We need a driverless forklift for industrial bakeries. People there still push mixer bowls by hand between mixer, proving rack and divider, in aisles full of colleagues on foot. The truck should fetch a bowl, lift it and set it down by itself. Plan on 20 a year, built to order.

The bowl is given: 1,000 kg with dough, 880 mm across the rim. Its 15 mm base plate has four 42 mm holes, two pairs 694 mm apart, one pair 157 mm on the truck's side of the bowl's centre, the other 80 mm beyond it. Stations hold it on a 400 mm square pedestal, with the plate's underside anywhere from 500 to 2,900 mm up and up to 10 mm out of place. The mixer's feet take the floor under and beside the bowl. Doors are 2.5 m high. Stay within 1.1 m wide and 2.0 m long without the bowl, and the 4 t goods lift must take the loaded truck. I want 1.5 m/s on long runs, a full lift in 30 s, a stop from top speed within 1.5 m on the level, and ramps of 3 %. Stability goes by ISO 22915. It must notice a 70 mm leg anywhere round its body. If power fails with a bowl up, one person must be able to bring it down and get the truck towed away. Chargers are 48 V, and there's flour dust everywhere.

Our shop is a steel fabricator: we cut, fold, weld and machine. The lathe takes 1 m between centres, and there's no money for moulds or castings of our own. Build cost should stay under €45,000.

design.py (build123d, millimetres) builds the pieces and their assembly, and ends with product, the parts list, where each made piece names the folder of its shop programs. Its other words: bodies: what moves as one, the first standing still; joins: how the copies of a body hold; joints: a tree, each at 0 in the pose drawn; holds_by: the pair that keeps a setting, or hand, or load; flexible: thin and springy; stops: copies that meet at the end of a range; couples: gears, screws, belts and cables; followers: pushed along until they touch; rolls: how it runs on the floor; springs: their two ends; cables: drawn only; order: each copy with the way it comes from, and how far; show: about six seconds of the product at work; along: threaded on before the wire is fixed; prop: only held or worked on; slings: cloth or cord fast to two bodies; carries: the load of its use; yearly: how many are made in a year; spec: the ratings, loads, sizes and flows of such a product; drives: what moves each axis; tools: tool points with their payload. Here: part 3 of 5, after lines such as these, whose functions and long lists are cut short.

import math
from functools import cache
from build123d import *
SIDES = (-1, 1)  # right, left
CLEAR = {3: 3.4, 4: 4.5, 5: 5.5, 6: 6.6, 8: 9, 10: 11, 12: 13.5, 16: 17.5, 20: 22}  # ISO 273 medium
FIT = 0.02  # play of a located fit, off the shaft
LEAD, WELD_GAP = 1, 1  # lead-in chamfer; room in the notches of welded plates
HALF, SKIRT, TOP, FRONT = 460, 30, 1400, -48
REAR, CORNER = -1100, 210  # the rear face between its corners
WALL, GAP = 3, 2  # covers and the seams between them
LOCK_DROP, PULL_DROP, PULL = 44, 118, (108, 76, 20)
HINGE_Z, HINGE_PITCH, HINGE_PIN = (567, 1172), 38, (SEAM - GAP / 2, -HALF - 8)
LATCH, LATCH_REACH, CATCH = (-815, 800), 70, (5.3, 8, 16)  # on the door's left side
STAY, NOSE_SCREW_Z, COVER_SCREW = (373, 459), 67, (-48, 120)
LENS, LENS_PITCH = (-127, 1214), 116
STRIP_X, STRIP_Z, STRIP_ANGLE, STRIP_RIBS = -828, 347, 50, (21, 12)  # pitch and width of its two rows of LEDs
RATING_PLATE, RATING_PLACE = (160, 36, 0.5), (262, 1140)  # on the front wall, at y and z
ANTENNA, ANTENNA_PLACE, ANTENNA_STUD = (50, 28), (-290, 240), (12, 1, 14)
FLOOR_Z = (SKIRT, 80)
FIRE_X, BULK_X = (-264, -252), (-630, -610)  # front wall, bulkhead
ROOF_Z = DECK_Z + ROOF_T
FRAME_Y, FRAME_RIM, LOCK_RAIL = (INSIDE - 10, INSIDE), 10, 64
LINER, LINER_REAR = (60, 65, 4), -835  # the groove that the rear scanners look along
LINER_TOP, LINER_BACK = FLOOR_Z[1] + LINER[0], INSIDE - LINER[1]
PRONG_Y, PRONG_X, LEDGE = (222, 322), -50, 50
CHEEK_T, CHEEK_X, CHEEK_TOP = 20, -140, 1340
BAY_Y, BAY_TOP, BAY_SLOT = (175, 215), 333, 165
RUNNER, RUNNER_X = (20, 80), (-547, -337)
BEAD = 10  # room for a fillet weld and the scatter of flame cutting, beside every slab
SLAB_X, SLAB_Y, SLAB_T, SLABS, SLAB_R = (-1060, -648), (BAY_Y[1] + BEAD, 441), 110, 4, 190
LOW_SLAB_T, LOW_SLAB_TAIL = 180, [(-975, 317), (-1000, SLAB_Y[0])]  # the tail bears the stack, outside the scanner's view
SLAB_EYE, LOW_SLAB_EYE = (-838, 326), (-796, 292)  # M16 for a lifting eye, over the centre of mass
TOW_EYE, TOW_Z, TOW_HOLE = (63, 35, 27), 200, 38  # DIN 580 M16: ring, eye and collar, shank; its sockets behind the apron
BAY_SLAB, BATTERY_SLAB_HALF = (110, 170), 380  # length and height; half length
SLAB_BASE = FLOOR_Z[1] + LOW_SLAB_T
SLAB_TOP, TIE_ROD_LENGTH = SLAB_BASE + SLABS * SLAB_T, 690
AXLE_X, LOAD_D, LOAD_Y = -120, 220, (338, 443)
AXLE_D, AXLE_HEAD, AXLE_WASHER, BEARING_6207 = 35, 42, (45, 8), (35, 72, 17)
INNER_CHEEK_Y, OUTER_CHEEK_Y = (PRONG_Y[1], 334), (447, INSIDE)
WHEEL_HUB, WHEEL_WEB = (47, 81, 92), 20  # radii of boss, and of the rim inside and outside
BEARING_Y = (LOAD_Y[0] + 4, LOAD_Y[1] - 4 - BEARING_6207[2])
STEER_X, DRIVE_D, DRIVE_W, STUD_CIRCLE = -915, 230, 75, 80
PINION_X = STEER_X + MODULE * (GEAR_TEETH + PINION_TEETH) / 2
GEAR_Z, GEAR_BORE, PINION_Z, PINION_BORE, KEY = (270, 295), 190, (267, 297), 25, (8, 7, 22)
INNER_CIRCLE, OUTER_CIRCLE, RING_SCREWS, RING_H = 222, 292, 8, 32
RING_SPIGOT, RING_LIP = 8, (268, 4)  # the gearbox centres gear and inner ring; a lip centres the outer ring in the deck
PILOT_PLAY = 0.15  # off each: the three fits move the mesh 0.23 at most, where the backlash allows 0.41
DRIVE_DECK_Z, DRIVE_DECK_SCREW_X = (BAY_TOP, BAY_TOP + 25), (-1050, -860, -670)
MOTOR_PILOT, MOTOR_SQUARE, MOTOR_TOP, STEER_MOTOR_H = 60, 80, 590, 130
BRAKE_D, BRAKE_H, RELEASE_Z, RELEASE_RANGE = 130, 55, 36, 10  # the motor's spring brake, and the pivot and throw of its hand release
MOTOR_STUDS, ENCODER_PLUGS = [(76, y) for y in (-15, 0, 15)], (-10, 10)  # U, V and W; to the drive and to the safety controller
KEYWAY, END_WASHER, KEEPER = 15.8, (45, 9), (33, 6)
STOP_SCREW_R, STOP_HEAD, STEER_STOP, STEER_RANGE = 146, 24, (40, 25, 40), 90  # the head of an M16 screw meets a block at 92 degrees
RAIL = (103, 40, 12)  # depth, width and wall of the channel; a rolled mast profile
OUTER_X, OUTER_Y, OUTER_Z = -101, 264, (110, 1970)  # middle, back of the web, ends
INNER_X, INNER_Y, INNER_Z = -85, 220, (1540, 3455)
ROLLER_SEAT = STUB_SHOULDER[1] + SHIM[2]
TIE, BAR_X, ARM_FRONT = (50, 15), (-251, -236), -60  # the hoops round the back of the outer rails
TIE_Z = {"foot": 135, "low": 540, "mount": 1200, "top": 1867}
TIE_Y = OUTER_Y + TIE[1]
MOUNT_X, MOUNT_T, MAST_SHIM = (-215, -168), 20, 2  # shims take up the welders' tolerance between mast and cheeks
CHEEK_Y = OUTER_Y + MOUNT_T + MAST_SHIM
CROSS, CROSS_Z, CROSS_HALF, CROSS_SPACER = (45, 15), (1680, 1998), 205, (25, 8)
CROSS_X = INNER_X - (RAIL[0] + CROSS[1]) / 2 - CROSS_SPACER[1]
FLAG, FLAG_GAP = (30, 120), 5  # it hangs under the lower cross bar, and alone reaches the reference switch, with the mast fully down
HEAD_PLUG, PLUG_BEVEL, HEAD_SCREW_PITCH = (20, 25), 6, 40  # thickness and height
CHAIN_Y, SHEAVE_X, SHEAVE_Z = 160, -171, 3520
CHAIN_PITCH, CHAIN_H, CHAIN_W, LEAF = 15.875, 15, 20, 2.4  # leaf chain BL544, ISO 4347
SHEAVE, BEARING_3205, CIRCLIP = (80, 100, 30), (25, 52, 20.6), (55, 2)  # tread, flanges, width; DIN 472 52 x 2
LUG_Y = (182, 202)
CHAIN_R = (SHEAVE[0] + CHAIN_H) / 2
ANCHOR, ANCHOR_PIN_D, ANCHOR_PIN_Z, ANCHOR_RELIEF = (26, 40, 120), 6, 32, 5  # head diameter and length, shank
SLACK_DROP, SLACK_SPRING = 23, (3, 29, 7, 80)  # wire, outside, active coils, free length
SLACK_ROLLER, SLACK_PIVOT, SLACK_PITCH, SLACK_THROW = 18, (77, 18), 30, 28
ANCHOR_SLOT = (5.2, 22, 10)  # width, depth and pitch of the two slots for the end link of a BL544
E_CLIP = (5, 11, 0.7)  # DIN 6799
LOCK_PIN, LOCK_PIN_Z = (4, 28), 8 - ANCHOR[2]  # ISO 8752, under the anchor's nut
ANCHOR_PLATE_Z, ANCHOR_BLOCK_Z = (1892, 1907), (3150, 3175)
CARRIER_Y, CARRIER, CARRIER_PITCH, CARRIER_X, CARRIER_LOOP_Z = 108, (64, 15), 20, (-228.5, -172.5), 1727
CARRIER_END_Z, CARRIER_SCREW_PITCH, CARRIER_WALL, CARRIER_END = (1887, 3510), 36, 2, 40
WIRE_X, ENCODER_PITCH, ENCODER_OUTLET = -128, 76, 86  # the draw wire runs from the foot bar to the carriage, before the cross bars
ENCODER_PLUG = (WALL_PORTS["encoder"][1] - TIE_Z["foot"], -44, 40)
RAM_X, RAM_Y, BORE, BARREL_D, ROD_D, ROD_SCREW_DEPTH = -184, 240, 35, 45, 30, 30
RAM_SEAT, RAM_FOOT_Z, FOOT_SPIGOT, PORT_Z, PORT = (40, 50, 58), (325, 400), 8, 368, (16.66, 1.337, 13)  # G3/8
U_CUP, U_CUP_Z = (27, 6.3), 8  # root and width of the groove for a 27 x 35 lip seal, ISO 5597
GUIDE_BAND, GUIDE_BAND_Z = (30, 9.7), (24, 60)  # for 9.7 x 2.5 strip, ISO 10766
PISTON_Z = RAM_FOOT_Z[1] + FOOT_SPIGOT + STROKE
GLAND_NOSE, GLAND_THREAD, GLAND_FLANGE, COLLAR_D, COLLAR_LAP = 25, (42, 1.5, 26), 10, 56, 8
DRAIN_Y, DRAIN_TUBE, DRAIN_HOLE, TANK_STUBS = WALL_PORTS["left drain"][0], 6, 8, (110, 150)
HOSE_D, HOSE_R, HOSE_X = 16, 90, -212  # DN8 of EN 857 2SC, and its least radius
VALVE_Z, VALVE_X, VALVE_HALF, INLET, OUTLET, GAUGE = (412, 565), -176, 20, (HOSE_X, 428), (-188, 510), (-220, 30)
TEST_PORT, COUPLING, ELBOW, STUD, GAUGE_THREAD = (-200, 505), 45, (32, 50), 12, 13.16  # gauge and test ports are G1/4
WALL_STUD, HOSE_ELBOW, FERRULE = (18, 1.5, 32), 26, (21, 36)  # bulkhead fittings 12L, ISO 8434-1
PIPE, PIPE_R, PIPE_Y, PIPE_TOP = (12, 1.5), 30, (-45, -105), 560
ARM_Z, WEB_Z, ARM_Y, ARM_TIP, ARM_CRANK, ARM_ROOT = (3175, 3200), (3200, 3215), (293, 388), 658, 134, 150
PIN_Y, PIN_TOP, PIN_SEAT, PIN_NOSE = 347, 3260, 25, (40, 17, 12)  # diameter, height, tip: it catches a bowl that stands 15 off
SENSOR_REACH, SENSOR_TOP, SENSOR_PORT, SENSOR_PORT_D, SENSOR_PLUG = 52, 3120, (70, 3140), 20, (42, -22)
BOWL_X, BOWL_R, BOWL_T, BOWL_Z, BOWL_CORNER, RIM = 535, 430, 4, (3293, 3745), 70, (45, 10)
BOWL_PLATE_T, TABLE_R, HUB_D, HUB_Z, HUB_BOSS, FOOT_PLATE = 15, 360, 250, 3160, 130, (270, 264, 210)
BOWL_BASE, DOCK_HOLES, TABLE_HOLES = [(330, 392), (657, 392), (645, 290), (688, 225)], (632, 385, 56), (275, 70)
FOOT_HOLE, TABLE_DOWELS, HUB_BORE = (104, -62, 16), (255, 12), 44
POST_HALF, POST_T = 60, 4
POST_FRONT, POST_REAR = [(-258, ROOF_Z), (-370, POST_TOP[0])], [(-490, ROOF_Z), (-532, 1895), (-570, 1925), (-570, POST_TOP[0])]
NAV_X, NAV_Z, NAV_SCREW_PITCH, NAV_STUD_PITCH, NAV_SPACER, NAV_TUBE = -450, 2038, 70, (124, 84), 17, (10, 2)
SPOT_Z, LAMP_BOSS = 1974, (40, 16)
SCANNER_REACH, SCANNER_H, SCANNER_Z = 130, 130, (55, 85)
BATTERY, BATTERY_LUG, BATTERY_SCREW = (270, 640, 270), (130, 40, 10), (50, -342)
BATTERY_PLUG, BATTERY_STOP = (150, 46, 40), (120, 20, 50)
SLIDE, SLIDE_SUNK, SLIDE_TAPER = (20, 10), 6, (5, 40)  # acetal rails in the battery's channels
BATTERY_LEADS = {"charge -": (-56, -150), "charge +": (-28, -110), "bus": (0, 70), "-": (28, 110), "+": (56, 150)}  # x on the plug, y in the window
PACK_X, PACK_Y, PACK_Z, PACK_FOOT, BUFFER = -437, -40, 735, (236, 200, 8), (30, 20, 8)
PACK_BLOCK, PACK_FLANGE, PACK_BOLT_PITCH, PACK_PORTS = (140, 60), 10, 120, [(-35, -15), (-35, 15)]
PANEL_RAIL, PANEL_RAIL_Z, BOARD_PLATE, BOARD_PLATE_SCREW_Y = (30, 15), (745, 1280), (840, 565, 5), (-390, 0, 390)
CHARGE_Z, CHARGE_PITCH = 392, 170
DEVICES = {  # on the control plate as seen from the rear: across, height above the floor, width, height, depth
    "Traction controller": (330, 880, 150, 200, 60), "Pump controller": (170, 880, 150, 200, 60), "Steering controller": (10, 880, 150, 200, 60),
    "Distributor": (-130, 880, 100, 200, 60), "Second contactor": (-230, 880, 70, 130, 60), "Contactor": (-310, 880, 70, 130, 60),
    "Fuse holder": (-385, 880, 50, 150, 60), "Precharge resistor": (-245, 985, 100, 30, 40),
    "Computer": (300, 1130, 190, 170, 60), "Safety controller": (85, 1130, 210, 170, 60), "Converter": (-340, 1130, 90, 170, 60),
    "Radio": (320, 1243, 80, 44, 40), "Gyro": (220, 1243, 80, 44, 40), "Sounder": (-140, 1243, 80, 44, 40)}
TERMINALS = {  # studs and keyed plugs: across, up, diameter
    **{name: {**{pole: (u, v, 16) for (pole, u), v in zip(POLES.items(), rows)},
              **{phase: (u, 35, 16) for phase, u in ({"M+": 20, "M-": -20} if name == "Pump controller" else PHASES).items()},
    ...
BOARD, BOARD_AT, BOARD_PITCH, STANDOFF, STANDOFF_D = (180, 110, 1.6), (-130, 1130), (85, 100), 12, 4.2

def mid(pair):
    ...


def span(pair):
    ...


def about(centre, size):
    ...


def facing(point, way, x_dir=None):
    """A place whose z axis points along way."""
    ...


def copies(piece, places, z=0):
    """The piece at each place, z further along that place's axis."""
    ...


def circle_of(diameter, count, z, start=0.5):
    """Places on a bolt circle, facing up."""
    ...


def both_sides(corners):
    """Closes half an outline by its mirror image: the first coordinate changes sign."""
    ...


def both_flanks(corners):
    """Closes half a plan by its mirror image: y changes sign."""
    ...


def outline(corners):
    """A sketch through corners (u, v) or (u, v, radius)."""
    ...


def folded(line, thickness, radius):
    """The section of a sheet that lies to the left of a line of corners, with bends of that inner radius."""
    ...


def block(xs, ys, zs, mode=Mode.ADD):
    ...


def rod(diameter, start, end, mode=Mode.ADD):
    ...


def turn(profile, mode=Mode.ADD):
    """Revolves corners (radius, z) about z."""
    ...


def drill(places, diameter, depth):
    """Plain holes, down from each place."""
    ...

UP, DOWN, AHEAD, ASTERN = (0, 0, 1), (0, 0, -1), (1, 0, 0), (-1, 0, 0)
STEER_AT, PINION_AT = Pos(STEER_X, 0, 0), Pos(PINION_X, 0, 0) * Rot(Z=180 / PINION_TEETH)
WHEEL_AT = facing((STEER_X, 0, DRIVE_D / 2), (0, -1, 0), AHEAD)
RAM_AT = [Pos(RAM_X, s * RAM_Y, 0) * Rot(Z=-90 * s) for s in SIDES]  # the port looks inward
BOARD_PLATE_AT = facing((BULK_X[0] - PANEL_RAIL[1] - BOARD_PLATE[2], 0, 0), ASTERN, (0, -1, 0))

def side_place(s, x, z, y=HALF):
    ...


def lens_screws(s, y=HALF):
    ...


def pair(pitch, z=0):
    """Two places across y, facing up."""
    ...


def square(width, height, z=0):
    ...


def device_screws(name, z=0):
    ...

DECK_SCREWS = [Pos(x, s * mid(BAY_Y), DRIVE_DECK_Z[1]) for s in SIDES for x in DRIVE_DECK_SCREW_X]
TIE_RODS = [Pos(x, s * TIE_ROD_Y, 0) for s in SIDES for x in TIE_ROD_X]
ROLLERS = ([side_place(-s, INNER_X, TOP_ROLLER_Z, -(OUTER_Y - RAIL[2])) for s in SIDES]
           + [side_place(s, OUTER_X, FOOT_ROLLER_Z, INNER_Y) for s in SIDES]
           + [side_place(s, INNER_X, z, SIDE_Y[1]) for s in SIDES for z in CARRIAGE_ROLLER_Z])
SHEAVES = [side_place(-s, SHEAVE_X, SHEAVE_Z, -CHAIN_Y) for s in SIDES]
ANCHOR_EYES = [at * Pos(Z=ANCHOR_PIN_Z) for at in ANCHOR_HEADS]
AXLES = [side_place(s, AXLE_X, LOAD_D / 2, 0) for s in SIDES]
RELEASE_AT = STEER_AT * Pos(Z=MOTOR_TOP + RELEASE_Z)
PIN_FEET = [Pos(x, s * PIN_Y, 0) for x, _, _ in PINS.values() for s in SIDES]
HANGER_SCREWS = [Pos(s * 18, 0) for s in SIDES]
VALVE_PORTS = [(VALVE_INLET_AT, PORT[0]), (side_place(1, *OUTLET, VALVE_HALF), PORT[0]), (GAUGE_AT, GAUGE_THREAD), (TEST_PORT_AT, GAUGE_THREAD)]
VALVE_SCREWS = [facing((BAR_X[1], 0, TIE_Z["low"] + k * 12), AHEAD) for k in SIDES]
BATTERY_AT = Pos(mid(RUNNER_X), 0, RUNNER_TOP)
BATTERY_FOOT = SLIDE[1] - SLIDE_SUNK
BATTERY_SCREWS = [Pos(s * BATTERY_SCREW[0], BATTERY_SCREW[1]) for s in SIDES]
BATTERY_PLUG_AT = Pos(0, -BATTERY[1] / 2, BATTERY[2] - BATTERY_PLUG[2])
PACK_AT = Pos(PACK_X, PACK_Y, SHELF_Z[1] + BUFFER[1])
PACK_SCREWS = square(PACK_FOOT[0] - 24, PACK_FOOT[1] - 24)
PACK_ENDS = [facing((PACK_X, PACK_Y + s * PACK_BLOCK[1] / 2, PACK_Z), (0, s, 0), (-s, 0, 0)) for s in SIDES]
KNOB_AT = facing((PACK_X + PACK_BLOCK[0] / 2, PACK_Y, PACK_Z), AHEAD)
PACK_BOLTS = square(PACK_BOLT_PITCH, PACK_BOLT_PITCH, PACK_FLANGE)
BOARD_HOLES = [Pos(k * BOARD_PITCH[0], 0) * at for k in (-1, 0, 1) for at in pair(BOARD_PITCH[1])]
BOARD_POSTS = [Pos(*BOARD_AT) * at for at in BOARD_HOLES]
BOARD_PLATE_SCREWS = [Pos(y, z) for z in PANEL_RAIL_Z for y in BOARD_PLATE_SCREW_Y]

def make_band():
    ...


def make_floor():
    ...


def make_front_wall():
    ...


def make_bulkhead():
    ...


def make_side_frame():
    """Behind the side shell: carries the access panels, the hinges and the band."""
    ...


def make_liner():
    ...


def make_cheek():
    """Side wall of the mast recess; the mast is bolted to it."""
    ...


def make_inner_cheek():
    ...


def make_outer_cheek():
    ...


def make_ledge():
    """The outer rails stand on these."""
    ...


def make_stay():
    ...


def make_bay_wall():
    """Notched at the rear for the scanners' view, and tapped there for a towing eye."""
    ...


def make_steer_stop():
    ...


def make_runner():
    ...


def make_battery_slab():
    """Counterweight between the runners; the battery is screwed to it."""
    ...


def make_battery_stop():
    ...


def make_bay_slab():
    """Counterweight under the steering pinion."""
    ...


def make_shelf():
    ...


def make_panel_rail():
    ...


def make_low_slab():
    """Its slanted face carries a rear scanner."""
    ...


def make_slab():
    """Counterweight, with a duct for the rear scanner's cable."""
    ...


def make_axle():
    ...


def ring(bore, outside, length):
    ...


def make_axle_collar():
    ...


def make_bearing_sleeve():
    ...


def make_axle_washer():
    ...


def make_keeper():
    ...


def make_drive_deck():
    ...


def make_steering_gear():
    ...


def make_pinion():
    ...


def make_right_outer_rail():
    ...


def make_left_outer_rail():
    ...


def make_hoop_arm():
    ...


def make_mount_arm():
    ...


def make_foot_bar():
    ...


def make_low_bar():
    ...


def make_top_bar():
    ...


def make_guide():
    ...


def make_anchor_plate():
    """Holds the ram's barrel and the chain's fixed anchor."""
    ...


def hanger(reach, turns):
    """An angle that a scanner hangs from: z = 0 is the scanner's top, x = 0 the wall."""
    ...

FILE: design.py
def make_sensor_hanger():
    return hanger(SENSOR_REACH, [Pos()])


# Control plate

def make_control_plate():
    width, height, thickness = BOARD_PLATE
    with BuildPart() as plate:
        with BuildSketch():
            with Locations((0, mid(PANEL_RAIL_Z))):
                RectangleRounded(width, height, 6)
        extrude(amount=-thickness)
        drill(BOARD_PLATE_SCREWS, CLEAR[8], thickness)
        drill([Pos(*DEVICES[name][:2]) * at for name in DEVICES for at in device_screws(name)], 5, thickness)
        drill(BOARD_POSTS, STANDOFF_D, thickness)
    return plate.part


def make_interface_board():
    with BuildPart() as board:
        with BuildSketch():
            Rectangle(*BOARD[:2])
            with Locations(*BOARD_HOLES):
                Circle(1.6, mode=Mode.SUBTRACT)
        extrude(amount=BOARD[2])
    return board.part


# Standard parts

def shank(size, length, top=0.0):
    return [(0, -length), (size / 2 - 0.5, -length), (size / 2, 0.5 - length), (size / 2, top)]


def socket(size, top):
    """A hexagon of that width across flats, at a height."""
    with BuildSketch(Plane.XY.offset(top)) as key:
        RegularPolygon(size / 2, 6, major_radius=False)
    return key.sketch


@cache
def make_cap_screw(size, length):
    """ISO 4762"""
    head, key = {3: (5.5, 2.5), 4: (7, 3), 5: (8.5, 4), 6: (10, 5), 8: (13, 6), 10: (16, 8), 12: (18, 10), 16: (24, 14)}[size]
    with BuildPart() as screw:
        turn(shank(size, length) + [(head / 2, 0), (head / 2, 0.9 * size), (head / 2 - 0.1 * size, size), (0, size)])
        extrude(socket(key, size), -0.55 * size, mode=Mode.SUBTRACT)
    return screw.part


@cache
def make_button_screw(size, length):
    """ISO 7380"""
    head, key = {4: (7.6, 2.5), 5: (9.5, 3), 6: (10.5, 4), 8: (14, 5), 10: (17.5, 6)}[size]
    high = 0.55 * size
    with BuildPart() as screw:
        turn(shank(size, length) + [(head / 2, 0), (head / 2, 0.15 * high), (0.4 * head, 0.65 * high), (0.26 * head, high), (0, high)])
        extrude(socket(key, high), -0.6 * high, mode=Mode.SUBTRACT)
    return screw.part


@cache
def make_flat_screw(size, length):
    """ISO 10642"""
    with BuildPart() as screw:
        turn(shank(size, length, -0.62 * size) + [(1.12 * size, 0), (0, 0)])
        extrude(socket({5: 3, 8: 5, 12: 8}[size], 0), -0.36 * size, mode=Mode.SUBTRACT)
    return screw.part


@cache
def make_hex_bolt(size, length):
    """ISO 4017"""
    with BuildPart() as bolt:
        turn(shank(size, length) + [(0, 0)])
        extrude(socket(1.5 * size, 0), 0.625 * size)
    return bolt.part


@cache
def make_nut(size, flats, height):
    with BuildPart() as nut:
        extrude(socket(flats, 0), height)
        drill([Pos(Z=height)], size, height)
    return nut.part


def make_chain_pin():
    """Headed, with a groove for its clip; z = 0 is the anchor's axis."""
    r, side, groove = 2.98, ANCHOR[0] / 2, E_CLIP[0] / 2
    clip = -side - E_CLIP[2] - 0.1
    with BuildPart() as pin:
        turn([(0, clip - 2), (r - 0.5, clip - 2), (r, clip - 1.5), (r, clip), (groove, clip), (groove, -side),
              (r, -side), (r, side), (4.5, side), (4.5, side + 2), (0, side + 2)])
    return pin.part


def make_chain_end():
    """The chain's last inner link, and the joint above it; z = 0 is the anchor's pin."""
    with BuildPart() as end:
        for s in SIDES:
            with BuildSketch(Plane.XZ.offset(s * ANCHOR_SLOT[2] / 2)):
                SlotCenterPoint((0, CHAIN_PITCH / 2), (0, CHAIN_PITCH), CHAIN_H)
                Circle(ANCHOR_PIN_D / 2, mode=Mode.SUBTRACT)
            extrude(amount=LEAF, both=True)
        rod(CHAIN_H - 1, (0, -CHAIN_W / 2, CHAIN_PITCH), (0, CHAIN_W / 2, CHAIN_PITCH))
    return end.part


def make_e_clip():
    with BuildPart() as clip:
        add(ring(*E_CLIP))
        block((0, E_CLIP[1]), about(0, 4.1), (0, E_CLIP[2]), Mode.SUBTRACT)
    return clip.part


def make_buffer():
    """Rubber between two steel discs: a stud below, a tapped hole above."""
    diameter, height, thread = BUFFER
    with BuildPart() as buffer:
        turn(shank(8, height + thread, -height) + [(diameter / 2, -height), (diameter / 2, 0), (4, 0), (4, -thread - 2), (0, -thread - 2)])
    return buffer.part


def make_drain_elbow():
    """M5 stud along -z, push-in socket along x."""
    reach = RAM_Y - COLLAR_D / 2 - DRAIN_Y
    with BuildPart() as elbow:
        turn(shank(5, 4.5) + [(0, 0)])
        extrude(socket(8, 0), reach + 6)
        rod(11, (0, 0, reach), (13, 0, reach))
        rod(3, (0, 0, -4.5), (0, 0, reach), Mode.SUBTRACT)
        rod(DRAIN_TUBE, (0, 0, reach), (13, 0, reach), Mode.SUBTRACT)
    return elbow.part


def make_piston_seal():
    """A U-cup, open toward the oil; its lips are drawn a little into the barrel."""
    root, height, wall = U_CUP[0] / 2, U_CUP[1] - 0.6, BORE / 2
    with BuildPart() as seal:
        turn([(root, 0), (root + 1.2, 0), (root + 2, 2.5), (wall - 1.2, 0), (wall + 0.3, 0), (wall + 0.3, 1), (wall - 0.1, height), (root, height)])
    return seal.part


def make_lock_pin():
    with BuildPart() as pin:
        Cylinder(LOCK_PIN[0] / 2, LOCK_PIN[1])
        Hole(LOCK_PIN[0] / 2 - 0.8)
    return pin.part


def make_wire_eye():
    with BuildPart() as eye:
        turn(shank(5, 10) + [(0, 0)])
        extrude(socket(8, 0), 5)
        block((-4, 4), (-1, 1), (5, 16))
        rod(4, (0, -1, 12), (0, 1, 12), Mode.SUBTRACT)
    return eye.part


def make_tow_eye():
    outside, eye, length = TOW_EYE
    with BuildPart() as bolt:
        turn(shank(16, length) + [(eye / 2, 0), (eye / 2, 6), (10, 12), (0, 12)])
        with Locations(side_place(1, 0, outside / 2 + 1, 0)):
            Torus((outside + eye) / 4, (outside - eye) / 4)
    return bolt.part


def make_tie_rod():
    with BuildPart() as tie:
        turn(shank(20, TIE_ROD_LENGTH) + [(0, 0)])
    return tie.part


def make_o_ring(bore, cord):
    with BuildPart() as seal:
        Torus((bore + cord) / 2, cord / 2)
    return seal.part


def make_key():
    with BuildPart() as key:
        with BuildSketch(Plane.YZ.offset(PINION_BORE / 2 - 4)):
            SlotOverall(KEY[2], KEY[0], rotation=90)
        extrude(amount=KEY[1])
    return key.part


def make_circlip():
    with BuildPart() as clip:
        add(ring(BEARING_3205[1] - 5, CIRCLIP[0], CIRCLIP[1]))
        block((0, CIRCLIP[0]), (-5, 5), (0, CIRCLIP[1]), Mode.SUBTRACT)
    return clip.part


def race(sizes, outer):
    bore, outside, width = sizes
    part, play = bore / 2 + 0.31 * (outside - bore) / 2, 0.03 * outer
    rib = [(part + play, 0), (part + play, 0.3 * width - play), (part + 3 + play, 0.3 * width - play), (part + 3 + play, 0.7 * width + play),
           (part + play, 0.7 * width + play), (part + play, width)]
    edge = (outside if outer else bore) / 2
    with BuildPart() as race_ring:
        turn(rib + [(edge, width, 1), (edge, 0, 1)])
    return race_ring.part


# Bought units

def make_load_wheel_hub():
    (boss, well, rim), (near, far) = WHEEL_HUB, about(span(LOAD_Y) / 2, WHEEL_WEB)
    bore, width = (BEARING_6207[1] - FIT) / 2, span(LOAD_Y)
    a, b = BEARING_Y[0] - LOAD_Y[0] + BEARING_6207[2], BEARING_Y[1] - LOAD_Y[0]
    with BuildPart() as hub:
        turn([(bore, 0), (boss, 0), (boss + 2, near), (well - 2, near), (well, 0), (rim, 0), (rim, width), (well, width),
              (well - 2, far), (boss + 2, far), (boss, width), (bore, width), (bore, b), (bore - 4, b), (bore - 4, a), (bore, a)])
    return hub.part


def tyre(bore, diameter, zs):
    with BuildPart() as tread:
        turn([(bore / 2, zs[0]), (diameter / 2, zs[0], 6), (diameter / 2, zs[1], 6), (bore / 2, zs[1])])
    return tread.part


def make_load_tyre():
    return tyre(2 * WHEEL_HUB[2], LOAD_D, (0, span(LOAD_Y)))


def make_drive_tyre():
    return tyre(190, DRIVE_D, about(0, DRIVE_W))


def make_drive_rim():
    half = DRIVE_W / 2
    with BuildPart() as rim:
        turn([(25, -8), (75, -8), (85, -half), (95, -half), (95, half), (85, half), (75, 4), (25, 4)])
        drill(circle_of(STUD_CIRCLE, 5, 4), CLEAR[12], 12)
    return rim.part


def make_drive_shaft():
    with BuildPart() as shaft:
        turn([(0, 2), (24, 2), (24.98, 1), (24.98, -8), (55, -8), (55, -40), (24.98, -40), (24.98, -70),
              (30, -70), (30, -90), (24.98, -90), (24.98, -100), (0, -100)])
        drill(circle_of(STUD_CIRCLE, 5, -8), 12, 26)
    return shaft.part

def make_drive_gearbox():
    axle, flange, spigot, top = DRIVE_D / 2, GEAR_Z[0] - 30, (GEAR_BORE - PILOT_PLAY) / 2, GEAR_Z[1] + RING_SPIGOT
    with BuildPart() as case:
        rod(160, (0, 42, axle), (0, 118, axle))
        rod(110, (0, 118, axle), (0, 126, axle))
        with BuildSketch(Plane.XZ.offset(-42)):
            add(outline(both_sides([(70, axle), (56, flange)])))
        extrude(amount=-66)
        turn([(0, flange), (125, flange), (125, GEAR_Z[0]), (spigot, GEAR_Z[0]), (spigot, top - LEAD), (spigot - LEAD, top), (0, top)])
        rod(50, (0, 42, axle), (0, 101, axle), Mode.SUBTRACT)
        rod(61, (0, 69.95, axle), (0, 90.05, axle), Mode.SUBTRACT)
        drill(circle_of(INNER_CIRCLE, RING_SCREWS, GEAR_Z[0]), 10, 27)
    return case.part


def make_traction_motor():
    foot = GEAR_Z[1] + RING_SPIGOT
    with BuildPart() as motor:
        turn([(0, foot), (85, foot), (85, 385), (76, 385), (76, MOTOR_TOP - 30), (85, MOTOR_TOP - 30), (85, MOTOR_TOP), (0, MOTOR_TOP)])
        with Locations((0, 0, 385)), PolarLocations(80, 24):
            Box(10, 4, MOTOR_TOP - 415, align=(Align.CENTER, Align.CENTER, Align.MIN))
        block(about(MOTOR_STUDS[0][0], 18), (-24, 24), (MOTOR_TOP, MOTOR_TOP + 20))  # terminal block
        for stud in MOTOR_STUDS:
            rod(11, (*stud, MOTOR_TOP + 20), (*stud, MOTOR_TOP + 30))
    return motor.part


def make_brake():
    r = BRAKE_D / 2
    with BuildPart() as brake:
        turn([(0, 0), (r, 0), (r, 8), (r - 8, 8), (r - 8, 16), (r, 16), (r, BRAKE_H), (0, BRAKE_H)])
        rod(14, (0, 45, BRAKE_H), (0, 45, BRAKE_H + 15))
        drill([side_place(s, 0, RELEASE_Z, r) for s in SIDES], 8.06, 10)
    return brake.part


def make_release_lever():
    """The brake's hand release, behind the rear door: a yoke on two pins at z = 0. Pulled back, it latches."""
    inner, outer = BRAKE_D / 2 + 3, BRAKE_D / 2 + 7
    with BuildPart() as lever:
        turn([(inner, -7), (outer, -7), (outer, 7), (inner, 7)])
        block((8, BRAKE_D), (-BRAKE_D, BRAKE_D), (-7, 7), Mode.SUBTRACT)
        for s in SIDES:
            rod(8, (0, s * (inner - 12.9), 0), (0, s * (inner + 2), 0))
        rod(8, (-outer - 1, 0, -5), (-outer - 1, 0, 60))
        rod(20, (-outer - 1, 0, 60), (-outer - 1, 0, 95))
    return lever.part


def make_encoder():
    with BuildPart() as encoder:
        turn([(0, 0), (29, 0), (29, 40, 4), (0, 40)])
        for x in ENCODER_PLUGS:
            rod(14, (x, 0, 40), (x, 0, 52))
    return encoder.part


def make_slew_inner():
    bore = GEAR_BORE / 2
    with BuildPart() as slew:
        turn([(bore, LEAD), (bore + LEAD, 0), (129, 0), (129, 14), (134, 14), (134, 24), (129, 24), (129, RING_H), (bore, RING_H)])
        drill(circle_of(INNER_CIRCLE, RING_SCREWS, RING_H), CLEAR[10], RING_H)
    return slew.part


def make_slew_outer():
    low, face, lip = BAY_TOP - GEAR_Z[1] - RING_H, BAY_TOP - GEAR_Z[1], (RING_LIP[0] - PILOT_PLAY) / 2
    with BuildPart() as slew:
        turn([(129.05, low), (160, low), (160, face), (lip, face), (lip, face + RING_LIP[1]), (129.05, face + RING_LIP[1]),
              (129.05, 24.03), (134.03, 24.03), (134.03, 13.97), (129.05, 13.97)])
        drill(circle_of(OUTER_CIRCLE, RING_SCREWS, face), 10, RING_H)
    return slew.part


def make_steering_gearbox():
    face, nose = DRIVE_DECK_Z[1], PINION_Z[1] + 8
    with BuildPart() as case:
        turn([(15.02, nose), (MOTOR_PILOT / 2 - 1, nose), (MOTOR_PILOT / 2 - FIT, nose + 1),
              (MOTOR_PILOT / 2 - FIT, face), (40, face), (40, face + 120), (0, face + 120),
              (0, nose + 51), (15.02, nose + 51), (15.02, nose + 30.05), (20, nose + 30.05), (20, nose + 14.95), (15.02, nose + 14.95)])
        with BuildSketch(Plane.XY.offset(face)):
            RectangleRounded(MOTOR_SQUARE + 18, MOTOR_SQUARE + 18, 9)
        extrude(amount=12)
        drill(square(MOTOR_SQUARE, MOTOR_SQUARE, face + 12), CLEAR[8], 12)
    return case.part


def make_steering_motor():
    with BuildPart() as motor:
        with BuildSketch():
            RectangleRounded(76, 76, 12)
        extrude(amount=STEER_MOTOR_H)
        rod(20, (0, 38, 100), (0, 56, 100))
    return motor.part


def make_steering_shaft():
    end, shoulder, r = PINION_Z[0] + 0.5, PINION_Z[1], (PINION_BORE - FIT) / 2
    with BuildPart() as shaft:
        turn([(0, end), (r - LEAD, end), (r, end + LEAD), (r, shoulder), (15, shoulder), (15, shoulder + 23), (19.5, shoulder + 23),
              (19.5, shoulder + 38), (15, shoulder + 38), (15, shoulder + 58), (0, shoulder + 58)])
        with Locations((0, 0, mid(PINION_Z))):
            add(make_key(), mode=Mode.SUBTRACT)
        rod(8, (0, 0, end), (0, 0, end + 19), Mode.SUBTRACT)
    return shaft.part


def make_battery():
    """Rides on two rails; its near end has a lug, a handle and the isolator. z = 0 is the top of the runners."""
    (width, length, height), near = BATTERY, -BATTERY[1] / 2
    with BuildPart() as battery:
        block(about(0, width), about(0, length), (BATTERY_FOOT, BATTERY_FOOT + height))
        fillet(battery.edges().filter_by(Axis.Z), 8)
        for s in SIDES:
            block(about(s * span(RUNNER_X) / 2, SLIDE[0] + 2), about(0, length), (0, SLIDE[1]), Mode.SUBTRACT)
        block(about(0, BATTERY_LUG[0]), (near - BATTERY_LUG[1], near), (0, BATTERY_LUG[2]))
        drill([at * Pos(Z=BATTERY_LUG[2]) for at in BATTERY_SCREWS], CLEAR[10], BATTERY_LUG[2])
        block((-10, 10), (near - 55, near), (50, 190))  # handle
        block((-10, 10), (near - 40, near), (65, 175), Mode.SUBTRACT)
        rod(44, (100, near, 160), (100, near - 25, 160))  # isolator
        with Locations(BATTERY_PLUG_AT):
            block(about(0, BATTERY_PLUG[0] - 10), (0, 20), (5, BATTERY_PLUG[2] - 5), Mode.SUBTRACT)
    return battery.part


def make_battery_plug():
    """One keyed plug takes all five leads off the battery."""
    width, depth, height = BATTERY_PLUG
    with BuildPart() as plug:
        block(about(0, width), (-depth, 0), (0, height))
        chamfer(plug.edges().group_by(Axis.Y)[0], 4)
        block(about(0, width - 10.2), (0, 18), (5.1, height - 5.1))
        drill([Pos(x, -depth / 2, height) for x, _ in BATTERY_LEADS.values()], 16, 10)
    return plug.part


def make_pack_manifold():
    axis, half = PACK_Z - PACK_AT.position.Z, PACK_BLOCK[0] / 2
    with BuildPart() as manifold:
        with BuildSketch():
            RectangleRounded(*PACK_FOOT[:2], 8)
        extrude(amount=PACK_FOOT[2])
        drill([at * Pos(Z=PACK_FOOT[2]) for at in PACK_SCREWS], CLEAR[8], PACK_FOOT[2])
        block((-half, half), about(0, PACK_BLOCK[1]), (0, axis + half))
        drill([PACK_AT.inverse() * PACK_ENDS[0] * at for at in PACK_BOLTS], CLEAR[6], PACK_FLANGE + PACK_BLOCK[1])
        rod(36, (30, 0, axis + half), (30, 0, axis + 140))  # lowering valve
        for port in PACK_PORTS:
            rod(22, (*port, axis + half), (*port, axis + 100))  # G3/8, both behind the flow regulator
        rod(24, (-half, 0, axis), (-100, 0, axis))  # relief valve
        drill([PACK_AT.inverse() * KNOB_AT], PORT[0], PORT[2])
    return manifold.part


def make_lowering_knob():
    """A needle valve that lets the load down without power, through the flow regulator; behind the right upper panel."""
    with BuildPart() as knob:
        rod(PORT[0], (0, 0, -STUD), (0, 0, 0))
        extrude(socket(22, 0), 10)
        turn([(0, 10), (6, 10), (6, 22), (17, 22, 2), (17, 36, 2), (0, 36)])
    return knob.part


def pack_flange(hole):
    with BuildPart() as flange:
        with BuildSketch():
            RectangleRounded(PACK_BLOCK[0], PACK_BLOCK[0], 10)
        extrude(amount=PACK_FLANGE)
        drill(PACK_BOLTS, hole, PACK_FLANGE)
    return flange.part


def make_pack_motor():
    with BuildPart() as motor:
        add(pack_flange(CLEAR[6]))
        turn([(0, 0), (68, 0), (68, 15), (75, 15), (75, 240), (66, 260), (0, 260)])
        for x in (-25, 25):
            rod(16, (x, 60, 200), (x, 92, 200))
    return motor.part


def make_pack_tank():
    with BuildPart() as tank:
        add(pack_flange(6))
        turn([(0, 0), (65, 0), (65, 15), (95, 40, 10), (95, 310, 30), (0, 310)])
        rod(44, (0, 85, 230), (0, 120, 230))  # filler with breather
        for z in TANK_STUBS:
            rod(12, (0, 85, z), (0, 115, z))
    return tank.part


def make_valve_block():
    with BuildPart() as valve:
        block((BAR_X[1], VALVE_X), (-VALVE_HALF, VALVE_HALF), VALVE_Z)
        chamfer(valve.edges().filter_by(Axis.Z), 2)
        drill([at * Pos(Z=VALVE_X - BAR_X[1]) for at in VALVE_SCREWS], CLEAR[8], VALVE_X - BAR_X[1])
        for place, thread in VALVE_PORTS:
            drill([place], thread, PORT[2])
    return valve.part


def make_pressure_sensor():
    with BuildPart() as sensor:
        extrude(socket(19, 0), 8)
        rod(GAUGE_THREAD, (0, 0, -STUD), (0, 0, 0))
        rod(17, (0, 0, 8), (0, 0, GAUGE[1]))
    return sensor.part


def make_test_coupling():
    with BuildPart() as coupling:
        extrude(socket(19, 0), 8)
        rod(GAUGE_THREAD, (0, 0, -STUD), (0, 0, 22))
        rod(19, (0, 0, 22), (0, 0, 38))  # cap
    return coupling.part


def make_coupling(stud=0):
    """Straight, 12L; its bore takes a pipe or a hose's nipple."""
    with BuildPart() as coupling:
        rod(PORT[0], (0, 0, -stud), (0, 0, COUPLING))
        extrude(socket(22, 0), 10)
        extrude(socket(22, COUPLING), -15)
        drill([Pos(Z=COUPLING)], PIPE[0], COUPLING - 25)
    return coupling.part


def make_elbow():
    """G3/8 stud along -x, hose tail along -z."""
    with BuildPart() as elbow:
        rod(PORT[0], (-STUD, 0, 0), (ELBOW[0] + 9, 0, 0))
        with BuildSketch(Plane.YZ):
            RegularPolygon(11, 6, major_radius=False, rotation=30)
        extrude(amount=14)
        rod(16, (ELBOW[0], 0, 0), (ELBOW[0], 0, -ELBOW[1]))
    return elbow.part


def make_wall_elbow():
    """Its stud passes through the front wall, along -z; the hose's tail points along x."""
    reach = HOSE_X - FIRE_X[1]
    with BuildPart() as elbow:
        rod(WALL_STUD[0], (0, 0, -WALL_STUD[2]), (0, 0, reach + 9))
        extrude(socket(24, 0), 8)
        rod(HOSE_D, (0, 0, reach), (ELBOW[1], 0, reach))
    return elbow.part


def make_hose_elbow():
    """Its union nut goes on a wall elbow's stud; the hose's tail points along x."""
    with BuildPart() as elbow:
        extrude(socket(22, 0), 15)
        rod(HOSE_D, (0, 0, 15), (0, 0, HOSE_ELBOW + 9))
        rod(HOSE_D, (0, 0, HOSE_ELBOW), (ELBOW[1], 0, HOSE_ELBOW))
        rod(WALL_STUD[0], (0, 0, 0), (0, 0, 10), Mode.SUBTRACT)
    return elbow.part


def make_hose_end():
    """A stem for a coupling's cutting ring, and the ferrule that is pressed on the hose."""
    with BuildPart() as end:
        rod(PIPE[0], (0, 0, 25 - COUPLING), (0, 0, 6))
        rod(FERRULE[0], (0, 0, 6), (0, 0, 6 + FERRULE[1]))
    return end.part


def make_carrier():
    """The cable carrier: a fixed run, a loop and a moving run of links, of which every second has cross pieces."""
    (width, depth), radius = CARRIER, span(CARRIER_X) / 2
    ends = [(x, top - CARRIER_END - 1) for x, top in zip(CARRIER_X, CARRIER_END_Z)]
    runs = [[Pos(x, CARRIER_Y, z) for z in range(top - 10, CARRIER_LOOP_Z, -CARRIER_PITCH)] for x, top in ends]
    fold = 2 * math.degrees(math.asin(CARRIER_PITCH / 2 / radius))
    loop = [Pos(mid(CARRIER_X), CARRIER_Y, CARRIER_LOOP_Z) * Rot(Y=90 + k * fold) * Pos(X=radius) for k in (-1.5, -0.5, 0.5, 1.5)]
    with BuildPart() as carrier:
        for wall, mode in ((0, Mode.ADD), (CARRIER_WALL, Mode.SUBTRACT)):
            with BuildSketch(Plane.XZ.offset(-CARRIER_Y)):
                with Locations((mid(CARRIER_X), CARRIER_LOOP_Z)):
                    Circle(radius + depth / 2 - wall)
                    Circle(radius - depth / 2 + wall, mode=Mode.SUBTRACT)
                    Rectangle(4 * radius, 4 * radius, align=(Align.CENTER, Align.MIN), mode=Mode.SUBTRACT)
                for x, top in ends:
                    with Locations((x, CARRIER_LOOP_Z)):
                        Rectangle(depth - 2 * wall, top - CARRIER_LOOP_Z, align=(Align.CENTER, Align.MIN))
            extrude(amount=width / 2 - wall, both=True, mode=mode)
        with Locations(*runs[0][::2], *runs[1][::2], *loop[1::2]):
            Box(depth + 8, width - 2 * CARRIER_WALL, CARRIER_PITCH + 2, mode=Mode.SUBTRACT)
        with Locations(*[link * Rot(X=90) for link in runs[0] + runs[1] + loop]):
            Cylinder(3.1, width, mode=Mode.SUBTRACT)
    return carrier.part


def make_carrier_end():
    """The bracket whose pins snap into the carrier's last link."""
    (width, depth), eye = CARRIER, -CARRIER_END / 2 - 11
    cheek = width / 2 - CARRIER_WALL - 0.2
    with BuildPart() as end:
        block(about(0, CARRIER_END), about(0, width), (0, 3))
        for s in SIDES:
            block((eye - 7, CARRIER_END / 2), (s * cheek, s * (cheek - 3)), (3, depth - 3))
            rod(6, (eye, s * cheek, depth / 2), (eye, s * (cheek + 0.9), depth / 2))
        drill(pair(CARRIER_SCREW_PITCH, 3), CLEAR[5], 3)
    return end.part


def make_scanner_body():
    with BuildPart() as body:
        turn([(0, 0), (57, 0, 6), (57, -53, 10), (0, -53)])
        block((54.5, 57), (-13, 13), (-40, -14), Mode.SUBTRACT)  # status window
        drill(HANGER_SCREWS, 5, 12)
    return body.part


def make_scanner_head():
    with BuildPart() as head:
        turn([(0, -53), (44, -53), (42, -88), (37, -92), (31, -122), (35, -123), (35, -SCANNER_H), (0, -SCANNER_H)])
    return head.part


def make_scanner_plug():
    """M12, angled toward the wall."""
    with BuildPart() as plug:
        rod(16, (0, 0, 0), (0, 0, 28))
        rod(13, (0, 0, 20), (-28, 0, 20))
    return plug.part


def make_sensor_body():
    with BuildPart() as body:
        with BuildSketch():
            RectangleRounded(54, 54, 8)
        extrude(amount=-45)
        drill(HANGER_SCREWS, 5, 12)
        rod(10, (0, -SENSOR_PLUG[0], SENSOR_PLUG[1]), (0, *SENSOR_PLUG))  # M8, one on each side
    return body.part


def make_sensor_head():
    with BuildPart() as head:
        turn([(0, -45), (26, -45), (23, -88), (26, -90), (26, -100, 3), (0, -100)])
    return head.part


def make_nav_body():
    with BuildPart() as body:
        with BuildSketch():
            RectangleRounded(102, 105, 10)
        extrude(amount=118)
        rod(16, (0, 0, 0), (0, 0, -12))
        drill([at * Rot(X=180) for at in pair(NAV_SCREW_PITCH)], 5, 12)
    return body.part


def make_nav_head():
    with BuildPart() as head:
        turn([(0, 118), (48, 118), (48, 130), (38, 134), (43, 180), (43, 188, 3), (0, 188)])
    return head.part


def make_spot_lamp():
    with BuildPart() as lamp:
        with BuildSketch(Plane.XZ):
            with BuildLine():
                Polyline((0, 178), (0, -POST_T - LAMP_BOSS[1]), (8, -POST_T - LAMP_BOSS[1]), (8, 0), (47, 0), (47, 30))
                Spline((47, 30), (41, 105), (24, 158), (0, 178), tangents=((0, 1), (-1, 0)))
            make_face()
        revolve(axis=Axis.Z)
    return lamp.part


def make_antenna():
    (diameter, height), (stud, _, length) = ANTENNA, ANTENNA_STUD
    with BuildPart() as antenna:
        turn(shank(stud, length) + [(diameter / 2, 0), (diameter / 2, height, 18), (0, height)])
    return antenna.part


def make_rating_plate():
    with BuildPart() as plate:
        with BuildSketch():
            RectangleRounded(*RATING_PLATE[:2], 3)
        extrude(amount=RATING_PLATE[2])
    return plate.part


def make_button_base():
    with BuildPart() as base:
        turn([(0, -50), (11, -50), (11, 0), (40, 0), (40, 2), (16, 4), (15, 14), (0, 14)])  # 22 mm, IEC 60947-5-1
    return base.part


def make_rear_button_base():
    with BuildPart() as base:
        turn([(0, -50), (11, -50), (11, 0), (16, 0), (15, 14), (0, 14)])
    return base.part


def make_button_head():
    with BuildPart() as head:
        turn([(0, 14), (11, 14), (11, 22), (21, 24), (21, 34, 6), (0, 37)])
    return head.part


def make_display():
    with BuildPart() as display:
        with BuildSketch():
            RectangleRounded(150, 76, 6)
        extrude(amount=20)
        with BuildSketch(Plane.XY.offset(20)):
            Rectangle(130, 58)
        extrude(amount=-1, mode=Mode.SUBTRACT)
        rod(22, (0, 0, 0), (0, 0, -35))
    return display.part


def make_lens():
    with BuildPart() as lens:
        with BuildSketch():
            SlotOverall(LENS_PITCH + 18, 38, rotation=90)
        extrude(amount=3)
        with BuildSketch():
            SlotOverall(LENS_PITCH - 12, 30, rotation=90)
        extrude(amount=14)
        fillet(lens.edges().group_by(Axis.Z)[-1], 8)
        drill(pair(LENS_PITCH, 3), CLEAR[4], 3)
    return lens.part


def make_light_strip():
    """A flexible LED strip as it lies round a rear corner; z = 0 is its middle."""
    corner = (REAR + CORNER, HALF - CORNER)
    with BuildPart() as strip:
        with BuildSketch(Plane.YZ.offset(STRIP_X)):
            with Locations((HALF, 0)):
                Rectangle(4, 38, align=(Align.MIN, Align.CENTER))
            with Locations(*[(HALF + 4, s * STRIP_RIBS[0] / 2) for s in SIDES]):
                SlotOverall(STRIP_RIBS[1], 5, rotation=90)
        extrude(amount=corner[0] - STRIP_X)
        revolve(strip.faces().sort_by(Axis.X)[0], Axis((*corner, 0), UP), STRIP_ANGLE)
        drill([side_place(1, STRIP_X - 8, 0, HALF + 4)], CLEAR[4], 4)
    return strip.part


def make_grommet(hole, wall):
    r, bore = hole / 2, hole / 2 - 4
    with BuildPart() as grommet:
        turn([(bore, 2), (r + 3, 2, 1), (r + 3, 0), (r, 0), (r, -wall), (r + 1, -wall), (r - 1, -wall - 2), (bore, -wall - 2)])
    return grommet.part


def make_flush_pull():
    width, height, depth = PULL
    with BuildPart() as pull:
        with BuildSketch():
            RectangleRounded(width, height, 10)
        extrude(amount=2)
        with BuildSketch():
            RectangleRounded(width - 10.4, height - 10.4, 6)
        extrude(amount=-depth)
        with BuildSketch(Plane.XZ):
            add(outline(both_sides([(width / 2 - 4.2, -WALL), (width / 2 - 5.5, -WALL - 5)])))  # barbs
        extrude(amount=10, both=True)
        with BuildSketch(Plane.XY.offset(2)):
            RectangleRounded(width - 14, height - 14, 4)
        extrude(amount=-depth, mode=Mode.SUBTRACT)
    return pull.part


def hinge_leaf(s):
    """z is the pin, the leaf reaches toward s * x, and its underside lies 8 behind the pin."""
    with BuildPart() as leaf:
        with BuildSketch(Plane.XZ.offset(-8)):
            with Locations((s * 20, 0)):
                RectangleRounded(24, 56, 4)
        extrude(amount=6)
        for zs in ([(-28, -10), (10, 28)] if s > 0 else [(-9.9, 9.9)]):
            rod(15, (0, 0, zs[0]), (0, 0, zs[1]))
            block((0, s * 12), (2, 7), zs)
        rod(6 if s > 0 else 6.06, (0, 0, -28), (0, 0, 28), Mode.ADD if s > 0 else Mode.SUBTRACT)
        drill([side_place(1, s * HINGE_PITCH / 2, k * HINGE_PITCH / 2, 2) * Rot(X=180) for k in SIDES], CLEAR[5], 6)
    return leaf.part


def make_latch_case():
    """On the door's inner face; z = 0 is the outer one."""
    with BuildPart() as case:
        block((-14, 14), (-30, 30), (-WALL - 12, -WALL))
        rod(12, (0, 0, 0), (0, 0, -20), Mode.SUBTRACT)
        rod(16, (0, 0, -8.95), (0, 0, -13.05), Mode.SUBTRACT)
        drill(pair(44, -WALL), 5, 12)
    return case.part


def make_latch_hook():
    reach = LATCH_REACH
    with BuildPart() as hook:
        turn([(0, 0), (5.97, 0), (5.97, -9), (7.8, -9), (7.8, -13), (5.97, -13), (5.97, -21), (0, -21)])
        extrude(socket(6, 0), -6, mode=Mode.SUBTRACT)
        with BuildSketch(Plane.XY.offset(-19)):
            add(outline([(-10, -10, 6), (-10, 10, 6), (reach - 22, 10), (reach - 22, -4), (reach + 4.3, -4),
                         (reach + 4.3, 8), (reach + 14, 8, 4), (reach + 14, -16, 6), (20, -16)]))
        extrude(amount=-4)
    return hook.part


def make_height_encoder():
    """x is up; the wire leaves the front of its drum."""
    reach, top, (u, v, w) = WIRE_X - BAR_X[1], ENCODER_OUTLET - 16, ENCODER_PLUG
    with BuildPart() as encoder:
        with BuildSketch(Plane.XZ):
            add(outline([(-30, 0), (top, 0), (top, reach + 8), (-30, reach + 8, 50)]))
        extrude(amount=30, both=True)
        block((-22, 22), about(0, ENCODER_PITCH + 16), (0, 4))
        rod(10, (top, 0, reach), (ENCODER_OUTLET, 0, reach))
        rod(14, (u, 0, w), (u, v, w))
        drill(pair(ENCODER_PITCH, 4), CLEAR[5], 4)
    return encoder.part


def make_reference_switch():
    with BuildPart() as switch:
        rod(18, (0, 0, -TIE[1] + 1), (0, 0, CROSS_X - CROSS[1] / 2 - FLAG_GAP - BAR_X[1]))
        extrude(socket(24, 0), 4)
    return switch.part


def make_slack_switch():
    """A position switch of EN 50041; x is down."""
    with BuildPart() as switch:
        block((-10, 62), (-20, 20), (0, 36))
        block((62, 92), (-14, 14), (3, 33))
        rod(14, (30, 0, 36), (30, 0, 52))
        drill(pair(SLACK_PITCH, 36), CLEAR[5], 36)
        drill([side_place(-1, *SLACK_PIVOT, 14)], 8.06, 20)
    return switch.part


def make_slack_lever():
    """Its spring holds the roller up against the end of a chain's anchor."""
    end = ANCHOR_PLATE_Z[1] + SLACK_DROP - ANCHOR[2]
    roller = (TIE_Z["top"] - end + SLACK_ROLLER / 2, BAR_X[0] - SHEAVE_X + CHAIN_R)
    with BuildPart() as lever:
        with BuildSketch(Plane.XZ.offset(14.1)):
            SlotCenterPoint([mid(ends) for ends in zip(SLACK_PIVOT, roller)], roller, 12)
        extrude(amount=4)
        for diameter, (u, w), tip in ((8, SLACK_PIVOT, 5), (SLACK_ROLLER, roller, 10)):
            rod(diameter, (u, -14.1, w), (u, tip, w))
    return lever.part


def make_charge_block():
    with BuildPart() as charge:
        with BuildSketch():
            RectangleRounded(56, CHARGE_PITCH + 24, 8)
        extrude(amount=14)
        drill(pair(CHARGE_PITCH, 14), CLEAR[5], 14)
    return charge.part


def make_charge_contact():
    with BuildPart() as contact:
        block((-20, 20), (-28, 28), (14, 18))
    return contact.part


def make_device(name):
    """A unit of the control plate: base flange, housing and its row of terminals."""
    _, _, width, height, depth = DEVICES[name]
    flat = height < width / 1.5
    with BuildPart() as device:
        with BuildSketch():
            RectangleRounded(width, height, 4)
        extrude(amount=4)
        with BuildSketch():
            RectangleRounded(width - 30 * flat, height - 32 * (not flat), 4)
        extrude(amount=depth - 14)
        chamfer(device.edges().group_by(Axis.Z)[-1], 2)
        for u, v, diameter in TERMINALS[name].values():
            rod(diameter, (u, v, depth - 14), (u, v, depth))
        drill(device_screws(name, 4), CLEAR[5], 4)
    return device.part


# The bowl with its base, about its own axis: the load, which the mixer's maker supplies

def make_bowl():
    height = span(BOWL_Z)
    with BuildPart() as bowl:
        with BuildSketch(Plane.XZ):
            add(folded([(0, 0), (BOWL_R, 0), (BOWL_R, height)], BOWL_T, BOWL_CORNER - BOWL_T))
            add(outline([(BOWL_R, height - RIM[0]), (BOWL_R + RIM[1], height - RIM[0], 3), (BOWL_R + RIM[1], height, 3), (BOWL_R, height)]))
        revolve(axis=Axis.Z)
    return bowl.part


def make_bowl_table():
    with BuildPart() as table:
        with BuildSketch():
            Circle(TABLE_R)
            with PolarLocations(TABLE_HOLES[0], 3, 13):
                Circle(TABLE_HOLES[1] / 2, mode=Mode.SUBTRACT)
            with PolarLocations(TABLE_HOLES[0], 6, -20):
                Circle(9, mode=Mode.SUBTRACT)
            with PolarLocations(TABLE_DOWELS[0], 3, 32):
                Circle(TABLE_DOWELS[1] / 2, mode=Mode.SUBTRACT)
        extrude(amount=-BOWL_PLATE_T)
    return table.part


def make_bowl_base():
    with BuildPart() as base:
        with BuildSketch():
            add(outline(both_flanks([(x - BOWL_X, y, 12) for x, y in BOWL_BASE])))
            Circle(HUB_BOSS / 2, mode=Mode.SUBTRACT)
            with Locations(*[Pos(-BOWL_X, 0) * at for at in PIN_FEET]):
                Circle(PIN_NOSE[0] / 2 + 1, mode=Mode.SUBTRACT)
            with Locations(*[Pos(DOCK_HOLES[0] - BOWL_X, 0) * at for at in pair(DOCK_HOLES[1])]):
                Circle(DOCK_HOLES[2] / 2, mode=Mode.SUBTRACT)
        extrude(amount=BOWL_PLATE_T)
    return base.part


def make_bowl_hub():
    """The bearing on which the bowl turns in the mixer."""
    r, boss, neck, top = HUB_D / 2, HUB_BOSS / 2, PIN_TOP - HUB_Z, BOWL_Z[0] - BOWL_PLATE_T - HUB_Z
    with BuildPart() as hub:
        turn([(0, -4), (38, -4), (38, -18), (boss - 3, -18), (boss, -15), (boss, 0), (r - 2, 0),
              (r, 2), (r, neck), (boss, neck), (boss, top), (0, top)])
        with BuildSketch(Plane.YZ.offset(r)):
            with Locations((0, 26)):
                SlotOverall(100, 24)
        extrude(amount=-25, mode=Mode.SUBTRACT)
        drill([facing((0, 0, -4), DOWN)], HUB_BORE, 20)
    return hub.part


def make_bowl_foot():
    with BuildPart() as foot:
        with BuildSketch():
            RectangleRounded(*FOOT_PLATE[:2], 6)
            Circle(FOOT_PLATE[2] / 2, mode=Mode.SUBTRACT)
            with Locations(FOOT_HOLE[:2]):
                Circle(FOOT_HOLE[2] / 2, mode=Mode.SUBTRACT)
        extrude(amount=-BOWL_PLATE_T)
    return foot.part


if __name__ == "__main__":
    flip = Rot(X=180)  # turns a flat piece over for the other side
    handed = lambda s, z: Pos(Z=z) * (flip if s < 0 else Pos())
    across = lambda x, y, z: [Pos(x, s * y, z) for s in SIDES]
    cap, button, flat = make_cap_screw, make_button_screw, make_flat_screw
    post_slope = math.degrees(math.atan2(POST_FRONT[0][0] - POST_FRONT[1][0], POST_FRONT[1][1] - ROOF_Z))
    stop_x = STEER_X - STOP_HEAD / 2 - STOP_SCREW_R * math.sin(math.radians(2))
    plug_y = INNER_Y - RAIL[2] - HEAD_PLUG[0] / 2
    bearings = [at * Pos(Z=y) for at in AXLES for y in BEARING_Y]
    roller_seats = [at * Pos(Z=ROLLER_SEAT) for at in ROLLERS]
    sheave_seats = [at * Pos(Z=-BEARING_3205[2] / 2) for at in SHEAVES]
    lug_faces = [at * Pos(Z=CHAIN_Y - LUG_Y[0]) for at in SHEAVES]
    axle_washers = [at * Pos(Z=INNER_CHEEK_Y[0]) * flip for at in AXLES]
    end_washers = [at * Pos(Z=ARM_Z[0]) * flip for at in PIN_FEET]
    keepers = [at * Pos(Z=BEARING_3205[2] / 2) for at in SHEAVES] + [PINION_AT * Pos(Z=PINION_Z[0]) * flip]
    anchor_pins = [at * side_place(s, 0, 0, 0) for at, s in zip(ANCHOR_EYES, SIDES * 2)]
    guide_bands = [at * Pos(Z=PISTON_Z + z - GUIDE_BAND[1] / 2) for at in RAM_AT for z in GUIDE_BAND_Z]
    lamp_screws = lens_screws(-1) + lens_screws(1)
    steer_motor = Pos(PINION_X, 0, DRIVE_DECK_Z[1] + 120)
    assembly = Compound(children=[
        make_floor(),  # Floor-1
        make_front_wall(),  # Front wall-1
        make_bulkhead(),  # Bulkhead-1
        *copies(make_side_frame(), across(0, mid(FRAME_Y), 0)),  # Side frame
        *copies(make_liner(), [facing((mid((LINER_REAR, FIRE_X[0])), s * LINER_BACK, LINER_TOP - LINER[0] / 2), (0, s, 0), AHEAD) for s in SIDES]),  # Liner
        *copies(make_cheek(), across(0, CHEEK_Y + CHEEK_T / 2, 0)),  # Cheek
        *copies(make_inner_cheek(), across(0, mid(INNER_CHEEK_Y), 0)),  # Inner cheek
        *copies(make_outer_cheek(), across(0, mid(OUTER_CHEEK_Y), 0)),  # Outer cheek
        *copies(make_ledge(), across(PRONG_X - LEDGE / 2, TIE_Y - LEDGE / 2, FLOOR_Z[1])),  # Ledge
        *copies(make_stay(), [facing((FIRE_X[1], s * STAY[0], STAY[1]), AHEAD) for s in SIDES]),  # Stay
        *copies(make_bay_wall(), across(0, mid(BAY_Y), 0)),  # Bay wall
        *copies(make_steer_stop(), across(stop_x, BAY_Y[0] - STEER_STOP[0] / 2, GEAR_Z[0] - 5)),  # Steer stop
        *copies(make_runner(), [Pos(x, 0, FLOOR_Z[1] + RUNNER[1] / 2) for x in RUNNER_X]),  # Runner
        BATTERY_AT * make_battery_slab(),  # Battery slab-1
        BATTERY_AT * Pos(0, (BATTERY[1] + BATTERY_STOP[1]) / 2, BATTERY_STOP[2] / 2) * make_battery_stop(),  # Battery stop-1
        Pos(BULK_X[0] - BEAD - BAY_SLAB[0] / 2, 0, FLOOR_Z[1] + BAY_SLAB[1] / 2) * make_bay_slab(),  # Bay slab-1
        make_shelf(),  # Shelf-1
        *copies(make_panel_rail(), [BOARD_PLATE_AT * Pos(0, z, -BOARD_PLATE[2]) for z in PANEL_RAIL_Z]),  # Panel rail
        make_band(),  # Band-1

        *copies(make_low_slab(), [handed(s, FLOOR_Z[1] + LOW_SLAB_T / 2) for s in SIDES]),  # Low slab
        *copies(make_slab(), [handed(s, SLAB_BASE + (k + 0.5) * SLAB_T) for k in range(SLABS) for s in SIDES]),  # Slab
        *copies(make_tie_rod(), TIE_RODS, SLAB_TOP + 28),  # Tie rod
        *copies(ring(21, 37, 3), TIE_RODS, SLAB_TOP),  # Tie washer
        *copies(make_nut(20, 30, 18), TIE_RODS, SLAB_TOP + 3),  # Tie nut
        *copies(make_tow_eye(), across(*SLAB_EYE, SLAB_TOP)),  # Tow eye
        # load wheels
        *copies(make_axle(), AXLES, INNER_CHEEK_Y[0] + 1),  # Axle
        *copies(make_axle_collar(), AXLES, INNER_CHEEK_Y[1]),  # Axle collar
        *copies(make_bearing_sleeve(), AXLES, BEARING_Y[0] + BEARING_6207[2]),  # Bearing sleeve
        *copies(race(BEARING_6207, False), bearings),  # Wheel bearing inner
        *copies(race(BEARING_6207, True), bearings),  # Wheel bearing outer
        *copies(make_load_wheel_hub(), AXLES, LOAD_Y[0]),  # Load wheel hub
        *copies(make_load_tyre(), AXLES, LOAD_Y[0]),  # Load tyre
        *copies(make_axle_washer(), axle_washers),  # Axle washer
        *copies(make_hex_bolt(12, 30), axle_washers, AXLE_WASHER[1]),  # Axle bolt
        # drive and steering
        make_drive_deck(),  # Drive deck-1
        *copies(cap(12, 45), DECK_SCREWS),  # Deck screw
        STEER_AT * Pos(Z=GEAR_Z[1]) * make_slew_outer(),  # Slewing ring outer-1
        STEER_AT * Pos(Z=GEAR_Z[1]) * make_slew_inner(),  # Slewing ring inner-1
        *copies(cap(10, 45), [STEER_AT * at for at in circle_of(OUTER_CIRCLE, RING_SCREWS, DRIVE_DECK_Z[1])]),  # Outer ring screw
        *copies(cap(10, 80), [STEER_AT * at for at in circle_of(INNER_CIRCLE, RING_SCREWS, GEAR_Z[1] + RING_H)]),  # Inner ring screw
        STEER_AT * Pos(Z=GEAR_Z[0]) * make_steering_gear(),  # Steering gear-1
        STEER_AT * Pos(STOP_SCREW_R, 0, GEAR_Z[0]) * flip * cap(16, 25),  # Stop screw-1
        STEER_AT * make_drive_gearbox(),  # Drive gearbox-1
        STEER_AT * make_traction_motor(),  # Traction motor-1
        STEER_AT * Pos(Z=MOTOR_TOP) * make_brake(),  # Brake-1
        RELEASE_AT * make_release_lever(),  # Release lever-1
        STEER_AT * Pos(Z=MOTOR_TOP + BRAKE_H) * make_encoder(),  # Traction encoder-1
        WHEEL_AT * make_drive_shaft(),  # Drive shaft-1
        WHEEL_AT * make_drive_rim(),  # Drive rim-1
        WHEEL_AT * make_drive_tyre(),  # Drive tyre-1
        *copies(make_hex_bolt(12, 30), [WHEEL_AT * at for at in circle_of(STUD_CIRCLE, 5, 4)]),  # Wheel bolt
        Pos(PINION_X, 0, 0) * make_steering_gearbox(),  # Steering gearbox-1
        steer_motor * make_steering_motor(),  # Steering motor-1
        steer_motor * Pos(Z=STEER_MOTOR_H) * make_encoder(),  # Steering encoder-1
        *copies(cap(8, 30), [Pos(PINION_X, 0) * at for at in square(MOTOR_SQUARE, MOTOR_SQUARE, DRIVE_DECK_Z[1] + 12)]),  # Gearmotor screw
        PINION_AT * make_steering_shaft(),  # Steering shaft-1
        PINION_AT * Pos(Z=mid(PINION_Z)) * make_key(),  # Key-1
        PINION_AT * Pos(Z=PINION_Z[0]) * make_pinion(),  # Pinion-1
        *copies(make_keeper(), keepers),  # Keeper
        *copies(flat(8, 20), keepers, KEEPER[1]),  # Keeper screw
        # outer mast
        Pos(OUTER_X, -OUTER_Y, OUTER_Z[0]) * make_right_outer_rail(),  # Right outer rail-1
        Pos(OUTER_X, OUTER_Y, OUTER_Z[0]) * Rot(Z=180) * make_left_outer_rail(),  # Left outer rail-1
        *copies(make_hoop_arm(), [at for level in ("foot", "top") for at in across(mid((BAR_X[1], ARM_FRONT)), TIE_Y - TIE[1] / 2, TIE_Z[level])]),  # Hoop arm
        *copies(make_mount_arm(), [at for level in ("low", "mount") for at in across(mid((BAR_X[1], ARM_FRONT)), OUTER_Y + MOUNT_T / 2, TIE_Z[level])]),  # Mount arm
        make_foot_bar(),  # Foot bar-1
        make_low_bar(),  # Low bar-1
        make_top_bar(),  # Top bar-1
        make_guide(),  # Guide-1
        *copies(make_anchor_plate(), [handed(s, mid(ANCHOR_PLATE_Z)) for s in SIDES]),  # Anchor plate
